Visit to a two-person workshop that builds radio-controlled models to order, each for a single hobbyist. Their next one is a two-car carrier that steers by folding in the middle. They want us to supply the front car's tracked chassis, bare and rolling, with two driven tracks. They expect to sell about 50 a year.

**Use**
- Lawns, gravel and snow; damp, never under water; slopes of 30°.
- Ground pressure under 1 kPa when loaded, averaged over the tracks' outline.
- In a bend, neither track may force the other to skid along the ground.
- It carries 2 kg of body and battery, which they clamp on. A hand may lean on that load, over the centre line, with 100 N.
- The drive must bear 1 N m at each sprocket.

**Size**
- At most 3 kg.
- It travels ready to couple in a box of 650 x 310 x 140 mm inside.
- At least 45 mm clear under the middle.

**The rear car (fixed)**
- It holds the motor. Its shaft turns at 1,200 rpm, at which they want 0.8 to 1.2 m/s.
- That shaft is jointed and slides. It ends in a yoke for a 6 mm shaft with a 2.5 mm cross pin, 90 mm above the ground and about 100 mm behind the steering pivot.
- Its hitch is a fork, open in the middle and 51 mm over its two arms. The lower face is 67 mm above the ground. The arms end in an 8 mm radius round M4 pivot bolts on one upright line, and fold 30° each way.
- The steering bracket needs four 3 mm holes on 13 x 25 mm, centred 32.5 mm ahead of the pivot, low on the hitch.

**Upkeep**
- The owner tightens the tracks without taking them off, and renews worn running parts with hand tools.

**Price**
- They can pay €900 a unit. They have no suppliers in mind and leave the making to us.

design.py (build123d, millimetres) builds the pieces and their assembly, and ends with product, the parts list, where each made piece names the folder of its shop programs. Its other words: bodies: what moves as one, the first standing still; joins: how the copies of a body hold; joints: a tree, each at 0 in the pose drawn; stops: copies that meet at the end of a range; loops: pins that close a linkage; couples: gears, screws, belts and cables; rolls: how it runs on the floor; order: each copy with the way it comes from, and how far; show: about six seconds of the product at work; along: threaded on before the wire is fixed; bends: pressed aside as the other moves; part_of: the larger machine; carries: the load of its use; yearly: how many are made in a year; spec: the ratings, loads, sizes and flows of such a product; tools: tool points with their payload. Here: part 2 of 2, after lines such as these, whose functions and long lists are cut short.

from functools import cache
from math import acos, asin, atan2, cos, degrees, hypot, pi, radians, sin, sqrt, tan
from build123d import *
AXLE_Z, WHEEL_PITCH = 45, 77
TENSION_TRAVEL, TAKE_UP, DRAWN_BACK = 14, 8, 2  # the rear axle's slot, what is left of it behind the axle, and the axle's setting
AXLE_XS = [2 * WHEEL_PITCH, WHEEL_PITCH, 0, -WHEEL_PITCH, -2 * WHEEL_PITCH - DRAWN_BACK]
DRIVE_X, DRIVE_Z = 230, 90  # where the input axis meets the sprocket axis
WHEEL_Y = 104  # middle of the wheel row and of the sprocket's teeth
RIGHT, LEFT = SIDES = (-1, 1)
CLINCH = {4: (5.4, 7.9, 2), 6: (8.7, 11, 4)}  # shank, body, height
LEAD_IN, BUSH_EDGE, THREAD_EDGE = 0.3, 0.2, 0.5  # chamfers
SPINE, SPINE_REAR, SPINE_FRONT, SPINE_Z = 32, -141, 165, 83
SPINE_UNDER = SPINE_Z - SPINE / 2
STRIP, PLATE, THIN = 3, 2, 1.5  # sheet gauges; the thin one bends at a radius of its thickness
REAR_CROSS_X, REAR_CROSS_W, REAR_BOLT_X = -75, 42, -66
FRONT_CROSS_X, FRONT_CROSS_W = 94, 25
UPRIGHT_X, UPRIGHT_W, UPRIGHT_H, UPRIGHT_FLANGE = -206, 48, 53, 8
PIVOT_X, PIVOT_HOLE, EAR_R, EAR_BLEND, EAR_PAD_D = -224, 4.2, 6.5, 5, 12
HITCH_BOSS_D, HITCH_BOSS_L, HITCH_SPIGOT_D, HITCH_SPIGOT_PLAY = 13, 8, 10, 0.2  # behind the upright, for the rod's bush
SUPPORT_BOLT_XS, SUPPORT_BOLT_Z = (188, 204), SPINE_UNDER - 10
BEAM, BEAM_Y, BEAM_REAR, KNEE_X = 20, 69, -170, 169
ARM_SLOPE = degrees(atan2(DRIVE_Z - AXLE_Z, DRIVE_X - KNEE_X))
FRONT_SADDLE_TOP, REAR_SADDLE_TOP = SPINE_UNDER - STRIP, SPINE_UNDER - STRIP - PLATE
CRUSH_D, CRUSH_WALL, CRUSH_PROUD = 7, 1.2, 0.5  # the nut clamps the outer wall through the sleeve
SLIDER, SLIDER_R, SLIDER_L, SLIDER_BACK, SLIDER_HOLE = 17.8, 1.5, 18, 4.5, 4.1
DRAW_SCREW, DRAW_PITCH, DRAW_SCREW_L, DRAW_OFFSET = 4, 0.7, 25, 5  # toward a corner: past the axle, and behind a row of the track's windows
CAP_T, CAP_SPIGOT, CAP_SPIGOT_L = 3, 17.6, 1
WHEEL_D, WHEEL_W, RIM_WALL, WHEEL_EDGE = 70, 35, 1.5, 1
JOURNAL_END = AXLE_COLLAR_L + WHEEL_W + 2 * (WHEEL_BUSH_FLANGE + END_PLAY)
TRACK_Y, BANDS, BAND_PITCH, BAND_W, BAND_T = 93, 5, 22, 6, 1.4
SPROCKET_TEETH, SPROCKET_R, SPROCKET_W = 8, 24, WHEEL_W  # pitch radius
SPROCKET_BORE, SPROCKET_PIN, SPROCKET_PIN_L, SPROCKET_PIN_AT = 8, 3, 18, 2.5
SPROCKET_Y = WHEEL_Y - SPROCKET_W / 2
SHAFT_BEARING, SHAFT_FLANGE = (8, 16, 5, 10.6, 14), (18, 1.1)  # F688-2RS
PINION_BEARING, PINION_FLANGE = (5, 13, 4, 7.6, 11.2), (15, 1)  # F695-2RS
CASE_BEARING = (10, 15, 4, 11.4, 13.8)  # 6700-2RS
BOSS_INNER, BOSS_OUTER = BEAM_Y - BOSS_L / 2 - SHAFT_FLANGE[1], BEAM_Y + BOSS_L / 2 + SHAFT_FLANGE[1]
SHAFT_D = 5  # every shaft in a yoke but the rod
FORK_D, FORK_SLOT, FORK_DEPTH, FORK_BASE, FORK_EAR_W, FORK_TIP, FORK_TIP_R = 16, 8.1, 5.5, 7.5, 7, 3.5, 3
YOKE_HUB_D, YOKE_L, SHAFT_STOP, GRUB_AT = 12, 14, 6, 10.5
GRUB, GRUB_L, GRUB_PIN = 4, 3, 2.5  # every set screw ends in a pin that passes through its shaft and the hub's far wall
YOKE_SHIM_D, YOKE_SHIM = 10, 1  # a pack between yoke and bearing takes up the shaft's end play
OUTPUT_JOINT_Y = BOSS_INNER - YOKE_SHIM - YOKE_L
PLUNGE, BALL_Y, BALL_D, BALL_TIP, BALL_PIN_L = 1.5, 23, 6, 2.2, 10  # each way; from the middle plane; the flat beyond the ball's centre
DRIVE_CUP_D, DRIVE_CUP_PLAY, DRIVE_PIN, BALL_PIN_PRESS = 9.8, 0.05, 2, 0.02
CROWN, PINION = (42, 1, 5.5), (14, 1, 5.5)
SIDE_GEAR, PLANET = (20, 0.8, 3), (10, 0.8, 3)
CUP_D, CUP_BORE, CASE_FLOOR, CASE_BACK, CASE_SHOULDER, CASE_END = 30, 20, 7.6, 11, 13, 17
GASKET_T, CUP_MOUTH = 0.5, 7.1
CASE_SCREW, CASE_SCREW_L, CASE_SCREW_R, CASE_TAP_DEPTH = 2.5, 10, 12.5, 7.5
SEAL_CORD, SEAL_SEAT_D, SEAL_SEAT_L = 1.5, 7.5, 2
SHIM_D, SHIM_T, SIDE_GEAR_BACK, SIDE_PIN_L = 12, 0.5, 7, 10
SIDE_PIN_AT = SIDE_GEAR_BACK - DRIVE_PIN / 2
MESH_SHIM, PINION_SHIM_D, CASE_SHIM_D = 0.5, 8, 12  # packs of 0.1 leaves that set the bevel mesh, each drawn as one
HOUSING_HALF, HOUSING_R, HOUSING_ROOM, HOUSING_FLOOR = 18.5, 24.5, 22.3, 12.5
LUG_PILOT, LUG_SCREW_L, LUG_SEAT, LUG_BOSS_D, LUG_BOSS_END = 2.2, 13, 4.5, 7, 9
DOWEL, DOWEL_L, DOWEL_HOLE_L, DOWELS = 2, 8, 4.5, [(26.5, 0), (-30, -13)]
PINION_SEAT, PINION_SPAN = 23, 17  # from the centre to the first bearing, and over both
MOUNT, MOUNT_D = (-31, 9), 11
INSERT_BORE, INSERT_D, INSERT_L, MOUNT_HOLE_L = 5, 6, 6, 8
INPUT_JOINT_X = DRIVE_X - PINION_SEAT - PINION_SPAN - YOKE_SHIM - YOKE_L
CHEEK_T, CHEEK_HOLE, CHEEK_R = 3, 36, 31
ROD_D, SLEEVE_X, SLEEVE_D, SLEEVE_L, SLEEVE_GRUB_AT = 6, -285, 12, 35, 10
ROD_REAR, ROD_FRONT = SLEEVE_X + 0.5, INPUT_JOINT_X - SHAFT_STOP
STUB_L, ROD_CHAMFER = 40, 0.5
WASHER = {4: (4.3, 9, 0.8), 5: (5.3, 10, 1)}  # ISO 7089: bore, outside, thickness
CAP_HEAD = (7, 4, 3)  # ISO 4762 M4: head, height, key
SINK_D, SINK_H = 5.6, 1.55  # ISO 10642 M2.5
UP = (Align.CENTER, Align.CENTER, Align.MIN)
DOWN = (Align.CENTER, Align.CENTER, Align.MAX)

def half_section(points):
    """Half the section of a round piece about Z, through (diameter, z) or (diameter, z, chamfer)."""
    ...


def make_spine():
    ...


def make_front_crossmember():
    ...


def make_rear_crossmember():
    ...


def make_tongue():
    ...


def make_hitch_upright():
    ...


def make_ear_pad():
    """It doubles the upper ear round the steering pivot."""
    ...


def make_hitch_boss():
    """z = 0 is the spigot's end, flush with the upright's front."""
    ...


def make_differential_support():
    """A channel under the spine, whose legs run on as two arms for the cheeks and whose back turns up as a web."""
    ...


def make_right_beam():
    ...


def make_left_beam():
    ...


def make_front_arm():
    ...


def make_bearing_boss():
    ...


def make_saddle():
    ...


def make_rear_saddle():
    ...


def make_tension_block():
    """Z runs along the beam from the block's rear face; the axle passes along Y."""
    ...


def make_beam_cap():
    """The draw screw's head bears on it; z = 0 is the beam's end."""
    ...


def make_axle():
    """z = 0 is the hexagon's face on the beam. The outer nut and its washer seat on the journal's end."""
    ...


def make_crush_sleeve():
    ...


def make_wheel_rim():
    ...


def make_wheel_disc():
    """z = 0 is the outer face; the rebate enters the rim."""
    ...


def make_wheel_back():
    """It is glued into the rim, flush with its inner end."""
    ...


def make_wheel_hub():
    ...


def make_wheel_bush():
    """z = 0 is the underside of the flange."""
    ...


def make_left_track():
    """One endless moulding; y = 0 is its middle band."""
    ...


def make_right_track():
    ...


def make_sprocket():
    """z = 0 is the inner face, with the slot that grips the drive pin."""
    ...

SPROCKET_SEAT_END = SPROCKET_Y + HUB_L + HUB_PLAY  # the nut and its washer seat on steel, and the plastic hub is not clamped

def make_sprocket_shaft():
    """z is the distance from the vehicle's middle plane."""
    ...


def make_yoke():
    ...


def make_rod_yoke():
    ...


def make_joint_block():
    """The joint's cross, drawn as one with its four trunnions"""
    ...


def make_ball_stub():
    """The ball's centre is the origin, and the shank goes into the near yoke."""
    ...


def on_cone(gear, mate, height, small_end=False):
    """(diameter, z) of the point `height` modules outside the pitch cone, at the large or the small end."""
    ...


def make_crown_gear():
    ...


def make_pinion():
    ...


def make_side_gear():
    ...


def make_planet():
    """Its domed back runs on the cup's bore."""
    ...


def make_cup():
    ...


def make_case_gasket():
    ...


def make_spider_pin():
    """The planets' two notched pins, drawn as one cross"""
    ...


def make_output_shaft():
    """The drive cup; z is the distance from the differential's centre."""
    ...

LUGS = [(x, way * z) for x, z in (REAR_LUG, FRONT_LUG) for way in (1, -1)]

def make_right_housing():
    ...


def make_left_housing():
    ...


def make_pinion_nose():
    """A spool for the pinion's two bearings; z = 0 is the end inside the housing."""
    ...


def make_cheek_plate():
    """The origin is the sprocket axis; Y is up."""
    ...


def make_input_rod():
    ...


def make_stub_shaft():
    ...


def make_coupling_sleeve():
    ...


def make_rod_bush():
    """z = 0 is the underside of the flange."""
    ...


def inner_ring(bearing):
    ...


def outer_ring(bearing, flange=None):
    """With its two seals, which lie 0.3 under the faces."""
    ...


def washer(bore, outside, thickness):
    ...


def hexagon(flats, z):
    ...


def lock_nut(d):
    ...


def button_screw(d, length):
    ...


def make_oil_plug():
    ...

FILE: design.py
def make_set_screw():
    with BuildPart() as screw:
        revolve(half_section([(0, 0), (GRUB, 0, LEAD_IN), (GRUB, -GRUB_L), (GRUB_PIN, -GRUB_L), (GRUB_PIN, -YOKE_HUB_D, LEAD_IN), (0, -YOKE_HUB_D)]), Axis.Z)
        extrude(hexagon(GRUB / 2, 0), -GRUB / 2, mode=Mode.SUBTRACT)
    return screw.part


def make_draw_screw():
    head, height, key = CAP_HEAD
    with BuildPart() as screw:
        revolve(half_section([(0, height), (head, height, 0.4), (head, 0), (DRAW_SCREW, 0), (DRAW_SCREW, -DRAW_SCREW_L, 0.45), (0, -DRAW_SCREW_L)]), Axis.Z)
        extrude(hexagon(key, height), -0.55 * height, mode=Mode.SUBTRACT)
    return screw.part


def make_case_screw():
    with BuildPart() as screw:
        revolve(half_section([(0, 0), (SINK_D, 0), (CASE_SCREW, -SINK_H), (CASE_SCREW, -CASE_SCREW_L, 0.25), (0, -CASE_SCREW_L)]), Axis.Z)
        extrude(hexagon(1.5, 0), -1.1, mode=Mode.SUBTRACT)
    return screw.part


def make_housing_screw():
    with BuildPart() as screw:
        revolve(half_section([(0, 2.4), (5.5, 2.4, 1), (5.5, 0), (2.9, 0), (2.9, 2.3 - LUG_SCREW_L), (0.6, -LUG_SCREW_L), (0, -LUG_SCREW_L)]), Axis.Z)
        with Locations((0, 0, 2.4)), PolarLocations(0, 2, angular_range=180):
            Box(3, 0.7, 1.3, align=DOWN, mode=Mode.SUBTRACT)
    return screw.part


def dowel(d, length):
    with BuildPart() as pin:
        Cylinder(d / 2, length, align=UP)
        chamfer(pin.edges().filter_by(GeomType.CIRCLE), d / 10)
    return pin.part


def clinch_nut(d):
    shank, body, height = CLINCH[d]
    with BuildPart() as nut:
        revolve(half_section([(d, -0.9), (shank, -0.9), (shank, 0), (body, 0), (body, height), (d, height)]), Axis.Z)
    return nut.part


def make_insert():
    with BuildPart() as insert:
        Cylinder(INSERT_D / 2, INSERT_L, align=DOWN)
        Hole(INSERT_BORE / 2)
    return insert.part


def make_o_ring():
    with BuildPart() as seal:
        Torus((SHAFT_D + SEAL_CORD) / 2, SEAL_CORD / 2)
    return seal.part


# ---- Places
def outward(side, x, y, z):
    """A round piece at the distance y from the middle plane, with its Z pointing outward and its X forward."""
    return Pos(x, side * y, z) * Rot(-90 * side, 0, 0)


def inward(side, x, y, z):
    return Pos(x, side * y, z) * Rot(90 * side, 0, 0)


def on_drive(side, y=0):
    return outward(side, DRIVE_X, y, DRIVE_Z)


def rearward(x):
    """On the input axis, with Z pointing back and X up."""
    return Pos(x, 0, DRIVE_Z) * Rot(0, -90, 0)


def forward(x):
    """On the input axis, with Z pointing forward and X down."""
    return Pos(x, 0, DRIVE_Z) * Rot(0, 90, 0)


def across(z, start):
    """Along +X of a round piece, at the height z."""
    return Pos(start, 0, z) * Rot(0, 90, 0)


def grub_at(z):
    return across(z, YOKE_HUB_D / 2)


def in_beam(side, x):
    """On the beam's axis, with Z pointing forward and Y inward."""
    return Pos(x, side * BEAM_Y, AXLE_Z) * Rot(0, 90, 0) * Rot(0, 0, 90 + 90 * side)


CENTRE = Pos(DRIVE_X, 0, DRIVE_Z)
AXLES = [(side, x) for side in SIDES for x in AXLE_XS]
FIXED_AXLES = [(side, x) for side, x in AXLES if x != AXLE_XS[-1]]
SADDLES = [(x, side * BEAM_Y, top) for x, top in ((FRONT_CROSS_X, FRONT_SADDLE_TOP), (REAR_BOLT_X, REAR_SADDLE_TOP)) for side in SIDES]
BEAM_IN, BEAM_OUT = BEAM_Y - BEAM / 2, BEAM_Y + BEAM / 2
BEAM_WASHERS = [inward(side, x, BEAM_IN - CRUSH_PROUD * ((side, x) in FIXED_AXLES), AXLE_Z) for side, x in AXLES]
DRAW_SCREWS = [in_beam(side, BEAM_REAR - CAP_T) * Pos(DRAW_OFFSET, DRAW_OFFSET) * Rot(180, 0, 0) for side in SIDES]
PLANET_WAYS = [(1, 0, 0), (0, 0, -1), (-1, 0, 0), (0, 0, 1)]
SPROCKET_SHAFTS = [on_drive(side) * Rot(0, 0, -90 * side) for side in SIDES]
# Each universal joint has a near yoke, on the differential's side, and a far yoke square to it.
NEAR_YOKES = [forward(INPUT_JOINT_X) * Rot(0, 0, 90), *[inward(side, DRIVE_X, OUTPUT_JOINT_Y, DRIVE_Z) for side in SIDES]]
FAR_YOKES = [rearward(INPUT_JOINT_X), *[place * Pos(0, 0, OUTPUT_JOINT_Y) for place in SPROCKET_SHAFTS]]
PINION_BEARINGS = [rearward(DRIVE_X - PINION_SEAT), forward(DRIVE_X - PINION_SEAT - PINION_SPAN)]
SHAFT_BEARINGS = [place for side in SIDES for place in (on_drive(side, BOSS_INNER), inward(side, DRIVE_X, BOSS_OUTER, DRIVE_Z))]

if __name__ == "__main__":
    axle, sleeve, rim, disc, bush = make_axle(), make_crush_sleeve(), make_wheel_rim(), make_wheel_disc(), make_wheel_bush()
    washer4, nut4, grub, planet, hub, back = washer(*WASHER[4]), lock_nut(4), make_set_screw(), make_planet(), make_wheel_hub(), make_wheel_back()
    fork, side_gear = make_yoke(), make_side_gear()
    assembly = Compound(children=[
        Pos(0, 0, SPINE_Z) * make_spine(),  # Spine-1
        Pos(0, 0, SPINE_UNDER - STRIP) * make_tongue(),  # Tongue-1
        Pos(UPRIGHT_X, 0, SPINE_UNDER) * make_hitch_upright(),  # Hitch upright-1
        Pos(PIVOT_X, 0, SPINE_UNDER + UPRIGHT_H) * make_ear_pad(),  # Ear pad-1
        rearward(UPRIGHT_X) * make_hitch_boss(),  # Hitch boss-1
        Pos(FRONT_CROSS_X, 0, FRONT_SADDLE_TOP) * make_front_crossmember(),  # Front crossmember-1
        Pos(REAR_CROSS_X, 0, REAR_SADDLE_TOP) * make_rear_crossmember(),  # Rear crossmember-1
        Pos(0, 0, SPINE_UNDER) * make_differential_support(),  # Differential support-1
        *[inward(side, x, HOUSING_HALF - THIN, SUPPORT_BOLT_Z) * clinch_nut(4) for side in SIDES for x in SUPPORT_BOLT_XS],  # Support nut
        Pos(0, -BEAM_Y, AXLE_Z) * make_right_beam(),  # Right beam-1
        Pos(0, BEAM_Y, AXLE_Z) * make_left_beam(),  # Left beam-1
        *[Pos(KNEE_X, side * BEAM_Y, AXLE_Z) * Rot(0, -ARM_SLOPE, 0) * make_front_arm() for side in SIDES],  # Front arm
        *[on_drive(side, BEAM_Y) * make_bearing_boss() for side in SIDES],  # Bearing boss
        *[Pos(at) * make_saddle() for at in SADDLES[:2]],  # Saddle
        *[Pos(at) * make_rear_saddle() for at in SADDLES[2:]],  # Rear saddle
        *[Pos(x, y, top - THIN) * Rot(180, 0, 0) * clinch_nut(6) for x, y, top in SADDLES],  # Saddle nut
        *[Pos(x, y, top + STRIP) * button_screw(6, 10) for x, y, top in SADDLES[:2]],  # Front saddle screw
        *[Pos(x, y, top + PLATE) * button_screw(6, 8) for x, y, top in SADDLES[2:]],  # Rear saddle screw
        *[outward(side, x, BEAM_OUT, AXLE_Z) * axle for side, x in AXLES],  # Axle
        *[outward(side, x, BEAM_IN - CRUSH_PROUD, AXLE_Z) * sleeve for side, x in FIXED_AXLES],  # Crush sleeve
        *[in_beam(side, AXLE_XS[-1] - SLIDER_BACK) * make_tension_block() for side in SIDES],  # Tension block
        *[in_beam(side, BEAM_REAR) * make_beam_cap() for side in SIDES],  # Beam cap
        *[place * make_draw_screw() for place in DRAW_SCREWS],  # Draw screw
        *[place * washer4 for place in BEAM_WASHERS],  # Beam washer
        *[place * Pos(0, 0, WASHER[4][2]) * nut4 for place in BEAM_WASHERS],  # Beam nut
        *[outward(side, x, WHEEL_Y - WHEEL_W / 2, AXLE_Z) * rim for side, x in AXLES],  # Wheel rim
        *[outward(side, x, WHEEL_Y - WHEEL_W / 2, AXLE_Z) * back for side, x in AXLES],  # Wheel back
        *[inward(side, x, WHEEL_Y + WHEEL_W / 2, AXLE_Z) * disc for side, x in AXLES],  # Wheel disc
        *[outward(side, x, WHEEL_Y, AXLE_Z) * hub for side, x in AXLES],  # Wheel hub
        *[outward(side, x, WHEEL_Y, AXLE_Z) * Rot(turn, 0, 0) * Pos(0, 0, -WHEEL_W / 2) * bush for side, x in AXLES for turn in (0, 180)],  # Wheel bush
        *[outward(side, x, BEAM_OUT + JOURNAL_END, AXLE_Z) * washer4 for side, x in AXLES],  # Wheel washer
        *[outward(side, x, BEAM_OUT + JOURNAL_END + WASHER[4][2], AXLE_Z) * nut4 for side, x in AXLES],  # Wheel nut
        Pos(0, -TRACK_Y, 0) * make_right_track(),  # Right track-1
        Pos(0, TRACK_Y, 0) * make_left_track(),  # Left track-1
        *[place * make_sprocket_shaft() for place in SPROCKET_SHAFTS],  # Sprocket shaft
        *[place * Pos(0, 0, SPROCKET_Y) * make_sprocket() for place in SPROCKET_SHAFTS],  # Sprocket
        *[place * across(SPROCKET_Y + SPROCKET_PIN_AT, -SPROCKET_PIN_L / 2) * dowel(SPROCKET_PIN, SPROCKET_PIN_L) for place in SPROCKET_SHAFTS],  # Sprocket pin
        *[on_drive(side, SPROCKET_SEAT_END) * washer(*WASHER[5]) for side in SIDES],  # Sprocket washer
        *[on_drive(side, SPROCKET_SEAT_END + WASHER[5][2]) * lock_nut(5) for side in SIDES],  # Sprocket nut
        *[place * inner_ring(SHAFT_BEARING) for place in SHAFT_BEARINGS],  # Shaft bearing inner
        *[place * outer_ring(SHAFT_BEARING, SHAFT_FLANGE) for place in SHAFT_BEARINGS],  # Shaft bearing outer
        *[place * inner_ring(PINION_BEARING) for place in PINION_BEARINGS],  # Pinion bearing inner
        *[place * outer_ring(PINION_BEARING, PINION_FLANGE) for place in PINION_BEARINGS],  # Pinion bearing outer
        CENTRE * make_right_housing(),  # Right housing-1
        CENTRE * make_left_housing(),  # Left housing-1
        *[CENTRE * outward(LEFT, x, -DOWEL_L / 2, z) * dowel(DOWEL, DOWEL_L) for x, z in DOWELS],  # Housing dowel
        *[CENTRE * outward(RIGHT, x, LUG_SEAT, z) * make_housing_screw() for x, z in LUGS],  # Housing screw
        *[CENTRE * outward(side, MOUNT[0], HOUSING_HALF, MOUNT[1]) * make_insert() for side in SIDES],  # Housing insert
        *[outward(RIGHT, DRIVE_X, y, DRIVE_Z) * make_cheek_plate() for y in (HOUSING_HALF, -HOUSING_HALF - CHEEK_T)],  # Cheek plate
        *[CENTRE * outward(side, MOUNT[0], HOUSING_HALF + CHEEK_T, MOUNT[1]) * button_screw(5, 10) for side in SIDES],  # Cheek screw
        *[outward(side, x, HOUSING_HALF + CHEEK_T, SUPPORT_BOLT_Z) * washer4 for side in SIDES for x in SUPPORT_BOLT_XS],  # Support washer
        *[outward(side, x, HOUSING_HALF + CHEEK_T + WASHER[4][2], SUPPORT_BOLT_Z) * button_screw(4, 8) for side in SIDES for x in SUPPORT_BOLT_XS],  # Support screw
        rearward(DRIVE_X - PINION_SEAT - PINION_FLANGE[1]) * make_pinion_nose(),  # Pinion nose-1
        rearward(DRIVE_X) * make_pinion(),  # Pinion-1
        forward(DRIVE_X - PINION_SEAT) * washer(SHAFT_D + 0.1, PINION_SHIM_D, MESH_SHIM),  # Pinion shim-1
        on_drive(RIGHT) * make_crown_gear(),  # Crown gear-1
        on_drive(LEFT) * make_cup(),  # Cup-1
        on_drive(RIGHT, CUP_MOUTH) * make_case_gasket(),  # Case gasket-1
        *[on_drive(RIGHT, CASE_BACK) * place * make_case_screw() for place in PolarLocations(CASE_SCREW_R, 4, 45)],  # Case screw
        on_drive(LEFT) * across(SIDE_PIN_AT, CUP_D / 2 - 0.2) * make_oil_plug(),  # Oil plug-1
        on_drive(LEFT) * make_spider_pin(),  # Spider pin-1
        *[CENTRE * Rot(0, 90 * (k + 1), 0) * planet for k in range(4)],  # Planet
        *[on_drive(side) * side_gear for side in SIDES],  # Side gear
        *[on_drive(side) * make_output_shaft() for side in SIDES],  # Output shaft
        *[on_drive(side) * across(SIDE_PIN_AT, -SIDE_PIN_L / 2) * dowel(DRIVE_PIN, SIDE_PIN_L) for side in SIDES],  # Side gear pin
        *[on_drive(side, SIDE_GEAR_BACK) * washer(SHAFT_D + 0.1, SHIM_D, SHIM_T) for side in SIDES],  # Shim
        *[on_drive(side, CASE_FLOOR + SEAL_SEAT_L / 2) * make_o_ring() for side in SIDES],  # Output seal
        *[on_drive(side, CASE_SHOULDER - MESH_SHIM) * washer(CASE_BEARING[0] + 0.1, CASE_SHIM_D, MESH_SHIM) for side in SIDES],  # Case shim
        *[on_drive(side, CASE_SHOULDER) * inner_ring(CASE_BEARING) for side in SIDES],  # Case bearing inner
        *[on_drive(side, CASE_SHOULDER) * outer_ring(CASE_BEARING) for side in SIDES],  # Case bearing outer
        *[place * fork for place in NEAR_YOKES + FAR_YOKES[1:]],  # Yoke
        FAR_YOKES[0] * make_rod_yoke(),  # Rod yoke-1
        *[place * make_joint_block() for place in NEAR_YOKES],  # Joint block
        *[place * Pos(0, 0, YOKE_L) * washer(SHAFT_D + 0.1, YOKE_SHIM_D, YOKE_SHIM) for place in NEAR_YOKES[:1] + FAR_YOKES[1:]],  # Yoke shim
        *[on_drive(side, BALL_Y) * make_ball_stub() for side in SIDES],  # Ball stub
        *[on_drive(side) * across(BALL_Y, -BALL_PIN_L / 2) * dowel(DRIVE_PIN, BALL_PIN_L) for side in SIDES],  # Ball pin
        *[place * grub_at(GRUB_AT) * grub for place in NEAR_YOKES + FAR_YOKES[1:] + FAR_YOKES[:1]],  # Set screw
        *[forward(SLEEVE_X) * grub_at(z) * grub for z in (SLEEVE_GRUB_AT, -SLEEVE_GRUB_AT)],  # Set screw
        forward(ROD_REAR) * make_input_rod(),  # Input rod-1
        forward(2 * SLEEVE_X - ROD_REAR - STUB_L) * make_stub_shaft(),  # Stub shaft-1
        forward(SLEEVE_X) * make_coupling_sleeve(),  # Coupling sleeve-1
        forward(UPRIGHT_X - HITCH_BOSS_L) * make_rod_bush(),  # Rod bush-1
    ])


# ---- The product
TUBE, SHEET, BARE, MILL_SCALE = "mild steel S235", "structural steel S355", "steel", "dark grey steel"
SHAFT = ("stainless steel 420", "stainless steel")  # as sold, tempered to a yield of 600 MPa
ALUMINIUM, PRINTED = ("aluminium 6061-T6", "aluminium"), ("PA12", "black plastic")
MADE = {
    "Spine": (TUBE, BARE), "Tongue": (SHEET, BARE), "Hitch upright": (SHEET, BARE), "Ear pad": (SHEET, BARE), "Hitch boss": (TUBE, BARE),
    "Differential support": (SHEET, BARE), "Front crossmember": (SHEET, MILL_SCALE), "Rear crossmember": (SHEET, MILL_SCALE),
    "Right beam": (TUBE, BARE), "Left beam": (TUBE, BARE), "Front arm": (TUBE, BARE), "Bearing boss": (TUBE, BARE),
    "Saddle": (SHEET, BARE), "Rear saddle": (SHEET, BARE), "Tension block": ALUMINIUM, "Beam cap": PRINTED,
    "Axle": ("stainless steel 303", "stainless steel"), "Crush sleeve": ALUMINIUM,
    "Wheel rim": ("PVC", "#5a6375 plastic"), "Wheel back": ("plywood", "#5a6375 paint"), "Wheel disc": ("plywood", "plywood"), "Wheel hub": ALUMINIUM,
    "Sprocket": PRINTED, "Sprocket shaft": SHAFT, "Ball stub": SHAFT,
    "Right housing": PRINTED, "Left housing": PRINTED, "Pinion nose": ("acetal (POM)", "black plastic"), "Cheek plate": ("aluminium 5052-H32", "aluminium"),
    "Input rod": SHAFT, "Stub shaft": SHAFT, "Coupling sleeve": ALUMINIUM, "Rod bush": ("phosphor bronze", "bronze"),
}
# Set screws and the screws in metal threads go in with thread locker, which is not among the joins
STANDARD = {
    "Support nut": "CLINCH M4", "Support washer": "ISO7089 M4", "Support screw": "ISO7380 M4x8", "Draw screw": "ISO4762 M4x25",
    "Saddle nut": "CLINCH M6", "Front saddle screw": "ISO7380 M6x10", "Rear saddle screw": "ISO7380 M6x8",
    "Beam washer": "ISO7089 M4", "Wheel washer": "ISO7089 M4", "Beam nut": "ISO10511 M4", "Wheel nut": "ISO10511 M4",
    "Sprocket washer": "ISO7089 M5", "Sprocket nut": "ISO7040 M5",
    "Housing dowel": "ISO2338 2x8", "Housing screw": "TAPPING 2.9x13", "Housing insert": "INSERT M5x6", "Cheek screw": "ISO7380 M5x10",
}
# Three units come complete from the model trade, and the frame, sprockets and gear housing are made to suit them.
DIFFERENTIAL = "bevel differential of a 1/10 model car, complete and oil-filled, with 42-tooth crown gear, drive cups for 6 mm balls and hubs for 10 mm bearings"
JOINT = "steel universal joint for model drive shafts, 16 x 28, bores of 5 or 6, hubs tapped M4"
TRACK = "endless lattice track, the spare of a 1/12 model snow vehicle, 94 wide, 26 cleats"  # the same soft loop, turned round, serves both sides
DIFFERENTIAL_PARTS = {"Crown gear": 1, "Cup": 1, "Case gasket": 1, "Case screw": 4, "Oil plug": 1, "Spider pin": 1, "Planet": 4, "Side gear": 2,
                      "Side gear pin": 2, "Shim": 2, "Output seal": 2, "Output shaft": 2}
SOLD_AS = {
    **dict.fromkeys(DIFFERENTIAL_PARTS, DIFFERENTIAL), "Pinion": "hardened bevel pinion, 14 teeth on a 5 mm shaft, sold with its crown gear",
    **dict.fromkeys(("Yoke", "Rod yoke", "Joint block"), JOINT), "Set screw": "screw pin M4 x 2.5 x 12 for model drive shafts",
    **dict.fromkeys(("Right track", "Left track"), TRACK),
    # Each bearing is its two rings and seals, without the balls
    **dict.fromkeys(("Shaft bearing inner", "Shaft bearing outer"), "flanged ball bearing F688-2RS 8x16x5"),
    **dict.fromkeys(("Pinion bearing inner", "Pinion bearing outer"), "flanged ball bearing F695-2RS 5x13x4"),
    **dict.fromkeys(("Case bearing inner", "Case bearing outer"), "ball bearing 6700-2RS 10x15x4"),
    "Wheel bush": "dry-running polymer flanged bush 6x8x8, ISO 3547",
    "Pinion shim": "shim washer 5x8x0.5", "Case shim": "shim washer 10x12x0.5", "Yoke shim": "shim washer 5x10x1, DIN 988",
    "Sprocket pin": "hardened dowel pin 3x18, ISO 8734", "Ball pin": "hardened dowel pin 2x10, ISO 8734",
}
NOT_STEEL = {**dict.fromkeys(("Right track", "Left track"), ("TPU", "#23262e plastic")), "Wheel bush": ("PA6", "dark grey plastic"),
             "Cup": ("PA6-GF30", "black plastic"), "Case gasket": ("card", "card"), "Output seal": ("silicone", "black rubber")}
pieces = {name: {"folder": name.lower().replace(" ", "_"), "material": material, "finish": finish} for name, (material, finish) in MADE.items()}
pieces |= {name: {"bought": size} for name, size in STANDARD.items()}
for name, sold in SOLD_AS.items():
    material, finish = NOT_STEEL.get(name, ("steel", BARE))
    pieces[name] = {"bought": sold, "material": material, "finish": finish}
pieces["Set screw"]["threads"] = [{"male": True, "d": GRUB, "pitch": 0.7, "from": [0, 0, 0], "to": [0, 0, -GRUB_L]}]
for name in ("Yoke", "Rod yoke"):
    pieces[name]["threads"] = [{"male": False, "d": GRUB, "pitch": 0.7, "from": [YOKE_HUB_D / 2, 0, GRUB_AT], "to": [YOKE_HUB_D / 2 - GRUB_L, 0, GRUB_AT]}]
for name in ("Front saddle screw", "Rear saddle screw", "Draw screw", "Beam washer", "Beam nut", "Wheel washer", "Wheel nut", "Sprocket washer", "Sprocket nut"):
    pieces[name]["finish"] = "zinc steel"


def copies(name, *numbers):
    return [f"{name}-{n}" for n in numbers]


def each(number, *names):
    return [f"{name}-{number}" for name in names]


WHEELS = range(1, len(AXLES) + 1)
NAME = {RIGHT: "right", LEFT: "left"}
WHEEL_NAMES = [f"{NAME[side]} wheel {k + 1}" for side in SIDES for k in range(len(AXLE_XS))]
TRACKS = {RIGHT: "Right track-1", LEFT: "Left track-1"}
AXIS = [DRIVE_X, 0, DRIVE_Z]


def wheel_bushes(n):
    return copies("Wheel bush", 2 * n - 1, 2 * n)


AXLE_PARTS = ("Axle", "Beam washer", "Beam nut", "Wheel washer", "Wheel nut")
REAR_AXLES = {RIGHT: len(AXLE_XS), LEFT: len(AXLES)}
SADDLE_COPIES = [*copies("Saddle", 1, 2), *copies("Rear saddle", 1, 2)]
bodies = {
    "frame": ["Spine-1"],
    "input shaft": [*each(1, "Input rod", "Stub shaft", "Coupling sleeve", "Rod yoke"), *copies("Set screw", 6, 7, 8)],
    "input cross": ["Joint block-1"],
    "pinion": [*each(1, "Pinion", "Pinion shim", "Yoke", "Yoke shim", "Set screw"), *copies("Pinion bearing inner", 1, 2)],
    "case": [*each(1, "Crown gear", "Cup", "Case gasket", "Oil plug", "Spider pin"), *copies("Case screw", 1, 2, 3, 4),
             *[copy for n in (1, 2) for copy in each(n, "Output seal", "Case shim", "Case bearing inner")]],
    **{f"planet {n}": [f"Planet-{n}"] for n in (1, 2, 3, 4)},
    **{name: [*each(n, "Wheel rim", "Wheel disc", "Wheel back", "Wheel hub"), *wheel_bushes(n)] for n, name in zip(WHEELS, WHEEL_NAMES)},
}
for n, side in enumerate(SIDES, 1):
    bodies[f"{NAME[side]} output"] = each(n, "Side gear", "Side gear pin", "Shim", "Output shaft")
    bodies[f"{NAME[side]} half shaft"] = [*each(n, "Ball stub", "Ball pin"), *each(n + 1, "Yoke", "Set screw")]
    bodies[f"{NAME[side]} cross"] = [f"Joint block-{n + 1}"]
    bodies[f"{NAME[side]} sprocket"] = [*each(n, "Sprocket shaft", "Sprocket", "Sprocket pin", "Sprocket washer", "Sprocket nut"), f"Yoke shim-{n + 1}",
                                        *each(n + 3, "Yoke", "Set screw"), *copies("Shaft bearing inner", 2 * n - 1, 2 * n)]
    bodies[f"{NAME[side]} tensioner"] = [*each(REAR_AXLES[side], *AXLE_PARTS), f"Tension block-{n}"]
    bodies[f"{NAME[side]} draw screw"] = [f"Draw screw-{n}"]

joins = [
    # The three weldments are TIG welded; the beads aren't drawn
    *[["Spine-1", other, "weld"] for other in each(1, "Tongue", "Front crossmember", "Differential support")],
    *[["Tongue-1", other, "weld"] for other in each(1, "Hitch upright", "Rear crossmember")],
    *[["Hitch upright-1", other, "weld"] for other in each(1, "Hitch boss", "Ear pad")],
    *[[beam, other, "weld"] for n, beam in ((1, "Right beam-1"), (2, "Left beam-1")) for other in each(n, "Front arm", "Saddle", "Rear saddle")],
    *[[*each(n, "Front arm", "Bearing boss"), "weld"] for n in (1, 2)],
    *[[nut, "Differential support-1", "press"] for nut in copies("Support nut", 1, 2, 3, 4)],
    *[[f"Saddle nut-{n}", bracket, "press"] for n, bracket in enumerate(SADDLE_COPIES, 1)],
    ["Rod bush-1", "Hitch boss-1", "press"],
    *[[f"Housing insert-{n}", half, "press"] for n, half in ((1, "Right housing-1"), (2, "Left housing-1"))],  # knurled, and melted in
    *[[*each(n, "Ball pin", "Ball stub"), "press"] for n in (1, 2)],
    # The wheels are glued with epoxy. Their bushes are sold oversize for a reamed seat, and drawn as pressed in.
    *[[disc, other, "glue"] for n in WHEELS for disc in each(n, "Wheel disc", "Wheel back") for other in each(n, "Wheel rim", "Wheel hub")],
    *[[copy, f"Wheel hub-{n}", "press"] for n in WHEELS for copy in wheel_bushes(n)],
]

ABOVE, BELOW, AHEAD, BEHIND, ACROSS = [0, 0, 1], [0, 0, -1], [1, 0, 0], [-1, 0, 0], [0, 1, 0]


def hinge(name, on, at, axis, moves=None):
    return {"name": name, "type": "hinge", "on": on, "moves": moves or name, "at": list(at), "axis": list(axis)}


def ear_pin(cross, shaft, place):
    """The second axis of a universal joint, in the ear of the yoke at that place."""
    return {"between": [cross, shaft], "at": list((place * Pos((FORK_D + FORK_SLOT) / 4, 0, 0)).position), "axis": list(place.x_axis.direction)}


joints = [
    hinge("input", "frame", (UPRIGHT_X - HITCH_BOSS_L / 2, 0, DRIVE_Z), BEHIND, "input shaft"),
    hinge("input cross", "input shaft", FAR_YOKES[0].position, FAR_YOKES[0].x_axis.direction),
    hinge("pinion", "frame", (DRIVE_X - PINION_SEAT - PINION_SPAN / 2, 0, DRIVE_Z), BEHIND),
    hinge("crown", "frame", AXIS, ACROSS, "case"),
    *[hinge(f"planet {n}", "case", Vector(AXIS) + Vector(way) * on_cone(PLANET, SIDE_GEAR, 0)[1], way) for n, way in enumerate(PLANET_WAYS, 1)],
]
loops = [ear_pin("input cross", "pinion", NEAR_YOKES[0])]
stops, TENSION_RANGE = [], [-TAKE_UP, TENSION_TRAVEL - TAKE_UP]

for n, side in enumerate(SIDES, 1):
    name, near, far, draw, beam = NAME[side], NEAR_YOKES[n], FAR_YOKES[n], DRAW_SCREWS[n - 1].position, f"{NAME[side].title()} beam-1"
    joints += [
        hinge(f"{name} output", "case", (DRIVE_X, side * CASE_SHOULDER, DRIVE_Z), ACROSS),
        hinge(f"{name} sprocket", "frame", (DRIVE_X, side * BEAM_Y, DRIVE_Z), ACROSS),
        hinge(f"{name} cross", f"{name} sprocket", far.position, far.x_axis.direction),
        hinge(f"{name} half shaft", f"{name} cross", near.position, near.x_axis.direction),
        {"name": f"{name} tensioner", "type": "slide", "on": "frame", "moves": f"{name} tensioner", "at": [AXLE_XS[-1], side * BEAM_Y, AXLE_Z], "axis": AHEAD,
         "range": TENSION_RANGE, "holds_by": [f"Axle-{REAR_AXLES[side]}", beam]},
        {"name": f"{name} draw screw", "type": "screw", "on": f"{name} tensioner", "moves": f"{name} draw screw", "at": list(draw + Vector(DRAW_SCREW_L - DRAW_SCREW, 0, 0)),
         "axis": AHEAD, "pitch": DRAW_PITCH, "range": [round(-360 * end / DRAW_PITCH) for end in reversed(TENSION_RANGE)]},
    ]
    # Each end of the ball's pin runs in a slot of the drive cup, and the draw screw's head bears on the cap.
    loops += [{"between": [f"{name} output", f"{name} half shaft"], "type": "slot", "at": [DRIVE_X + way * (BALL_D + DRIVE_CUP_D) / 4, side * BALL_Y, DRIVE_Z],
               "axis": AHEAD, "along": ACROSS} for way in (1, -1)]
    loops.append({"between": ["frame", f"{name} draw screw"], "at": list(draw + Vector(CAP_T / 2, 0, 0)), "axis": AHEAD})
    stops += [{"joint": f"{name} tensioner", "at": end, "between": [f"Axle-{REAR_AXLES[side]}", beam]} for end in TENSION_RANGE]
joints += [hinge(name, f"{NAME[side]} tensioner" if n == REAR_AXLES[side] else "frame", (x, side * WHEEL_Y, AXLE_Z), ACROSS)
           for n, name, (side, x) in zip(WHEELS, WHEEL_NAMES, AXLES)]

couples = [
    {"follows": "crown", "drive": "pinion", "ratio": PINION[0] / CROWN[0], "between": ["Crown gear-1", "Pinion-1"]},
    # The outputs are measured against the case: what one gains, the other loses through the planets.
    *[{"follows": f"planet {n}", "drive": "right output", "ratio": SIDE_GEAR[0] / PLANET[0], "between": [f"Planet-{n}", "Side gear-1"]} for n in (1, 2, 3, 4)],
    {"follows": "left output", "drive": "planet 1", "ratio": -PLANET[0] / SIDE_GEAR[0], "between": ["Side gear-2", "Planet-1"]},
    *[{"follows": name, "drive": f"{NAME[side]} sprocket", "between": [f"Wheel rim-{n}", f"Sprocket-{SIDES.index(side) + 1}"], "belt": TRACKS[side]}
      for n, name, (side, _) in zip(WHEELS, WHEEL_NAMES, AXLES)],
]


def put(names, way=None, travel=30):
    return {"put": [names] if isinstance(names, str) else names} | ({"from": way, "travel": travel} if way else {})


def group(name, *steps):
    return {"group": name, "steps": list(steps)}


def bearing(kind, n):
    return each(n, f"{kind} bearing inner", f"{kind} bearing outer")


def out(side):
    return [0, side, 0]


def side_frame_steps(n, side):
    wheels = [k for k, (s, _) in zip(WHEELS, AXLES) if s == side]
    sleeves = [k for k, (s, _) in enumerate(FIXED_AXLES, 1) if s == side]
    return [
        *[group(f"saddle {k}", put(SADDLE_COPIES[k - 1]), put(f"Saddle nut-{k}", BELOW)) for k in (n, n + 2)],
        *[group(f"wheel {k}", put(f"Wheel rim-{k}"), put(f"Wheel disc-{k}", out(side)), put(f"Wheel back-{k}", out(-side)), put(f"Wheel hub-{k}", out(side), 40),
                *[put(copy, out(way)) for copy, way in zip(wheel_bushes(k), (-side, side))]) for k in wheels],
        group(f"ball {n}", put(f"Ball stub-{n}"), put(f"Ball pin-{n}", AHEAD)),
        group(f"half shaft {n}", put([*each(n + 1, "Yoke", "Joint block"), f"Yoke-{n + 3}"]), put(f"@ball {n}", out(-side)), put(f"Set screw-{n + 1}", AHEAD)),
        group(f"{NAME[side]} frame", put(f"{NAME[side].title()} beam-1"), put(f"Front arm-{n}", AHEAD), put(f"Bearing boss-{n}", out(side)),
              put([f"@saddle {n}"], ABOVE), put([f"@saddle {n + 2}"], ABOVE),
              put(bearing("Shaft", 2 * n - 1), out(-side)), put(bearing("Shaft", 2 * n), out(side)),
              *[put(name, BEHIND, 40) for name in each(n, "Tension block", "Beam cap", "Draw screw")],
              put(copies("Axle", *wheels), out(side), 35), put(copies("Crush sleeve", *sleeves), out(-side), 35),
              put(copies("Beam washer", *wheels), out(-side)), put(copies("Beam nut", *wheels), out(-side)),
              *[put(f"@wheel {k}", out(side), 50) for k in wheels],
              put(copies("Wheel washer", *wheels), out(side)), put(copies("Wheel nut", *wheels), out(side)),
              put(f"Sprocket shaft-{n}", out(side), 50), put(f"Yoke shim-{n + 1}", out(-side)), put(f"@half shaft {n}", out(-side)), put(f"Set screw-{n + 3}", ABOVE),
              put(f"Sprocket pin-{n}", ABOVE), put(f"Sprocket-{n}", out(side), 40), put(f"Sprocket washer-{n}", out(side)), put(f"Sprocket nut-{n}", out(side))),
        # The ball enters its drive cup as the side frame slides under the crossmembers.
        put(f"@{NAME[side]} frame", out(side), 60), put(each(n, "Front saddle screw", "Rear saddle screw"), ABOVE),
    ]


order = [
    put("Spine-1"), put("Tongue-1", BELOW),
    group("hitch", put("Hitch upright-1"), put("Hitch boss-1", BEHIND), put("Ear pad-1", ABOVE)), put("@hitch", ABOVE),
    put(each(1, "Front crossmember", "Rear crossmember"), BELOW),
    group("support", put("Differential support-1"), put(copies("Support nut", 1, 2), out(LEFT), 10), put(copies("Support nut", 3, 4), out(RIGHT), 10)),
    put("@support", BELOW, 40), put("Rod bush-1", BEHIND),
    group("case", put([f"{name}-{n + 1}" for name, count in DIFFERENTIAL_PARTS.items() for n in range(count)]),
          *[put(names, out(side)) for n, side in enumerate(SIDES, 1) for names in (f"Case shim-{n}", bearing("Case", n))]),
    group("nose", put("Pinion nose-1"), put(bearing("Pinion", 1), AHEAD), put(bearing("Pinion", 2), BEHIND), put("Pinion shim-1", AHEAD), put("Pinion-1", AHEAD, 40)),
    group("differential", put("Right housing-1"), put("Housing insert-1", out(RIGHT)), put(copies("Housing dowel", 1, 2), out(LEFT)),
          put("@case", out(LEFT), 60), put("@nose", out(LEFT), 50), put("Left housing-1", out(LEFT), 50), put("Housing insert-2", out(LEFT)),
          put(copies("Housing screw", 1, 2, 3, 4), out(RIGHT)),
          put("Yoke shim-1", BEHIND), put(each(1, "Yoke", "Joint block", "Rod yoke"), BEHIND), put("Set screw-1", out(LEFT)),
          *[put(name, out(side)) for n, side in enumerate(SIDES, 1) for name in each(n, "Cheek plate", "Cheek screw")]),
    put("@differential", AHEAD, 70),
    *[put(copies(name, n, n + 1), out(side)) for n, side in ((1, RIGHT), (3, LEFT)) for name in ("Support washer", "Support screw")],
    put("Input rod-1", BEHIND, 400), put("Set screw-6", ABOVE),
    put("Coupling sleeve-1", BEHIND), put("Stub shaft-1", BEHIND), put(copies("Set screw", 7, 8), BELOW),
    *side_frame_steps(1, RIGHT), *side_frame_steps(2, LEFT),
    # With the rear axle forward, each endless track is hooked on its sprocket and rolled over the wheels
    *[{"put": [track], "in_place": "wound"} for track in TRACKS.values()],
]

# The unit carries no motor, board or cable: the finished carrier's motor turns the stub shaft.
PAYLOAD, SPROCKET_TORQUE, HAND = 2, 1, 100  # kg, N m at each sprocket, and N of a hand that leans on the spine
REDUCTION, SHOW_TURNS = CROWN[0] / PINION[0], 2
show = [
    {"move": {"input": 360 * SHOW_TURNS * REDUCTION, "roll": round(2 * pi * SPROCKET_R * SHOW_TURNS)}, "seconds": 2.5, "steady": True},
    {"move": {"input": 360 * (SHOW_TURNS + 0.5) * REDUCTION, "right output": -180}, "seconds": 1.5, "steady": True},
    {"move": {"input": 360 * 0.5 * REDUCTION, "roll": 0}, "seconds": 2.5, "steady": True},
]

product = {
    "name": "RC tracked vehicle chassis",
    "yearly": 50,  # built by hand, to order
    "part_of": "articulated two-car RC carrier",
    "pieces": pieces, "bodies": bodies, "joins": joins, "joints": joints, "loops": loops, "stops": stops, "couples": couples, "order": order,
    "bends": [[TRACKS[side], copy] for side in SIDES for copy in each(REAR_AXLES[side], "Wheel rim", "Wheel disc", "Wheel back")],  # the tensioner stretches the track
    "rolls": {"along": AHEAD, "wheels": []},
    "show": show,
    "tools": [{"on": "Spine-1", "at": [0, 0, SPINE_Z + SPINE / 2], "payload_kg": PAYLOAD}],
    "carries": [{"on": ["Spine-1"], "newtons": 10 * PAYLOAD}],
    "spec": {"grams": 2300,
             "loads": [*[{"joint": f"{NAME[side]} sprocket", "newton_metres": SPROCKET_TORQUE} for side in SIDES],
                       {"on": "Spine-1", "newtons": HAND, "way": BELOW},
                       {"on": "Hitch upright-1", "newtons": round(2000 * SPROCKET_TORQUE / SPROCKET_R), "way": BEHIND, "at": [UPRIGHT_X, 0, DRIVE_Z]}]},
}
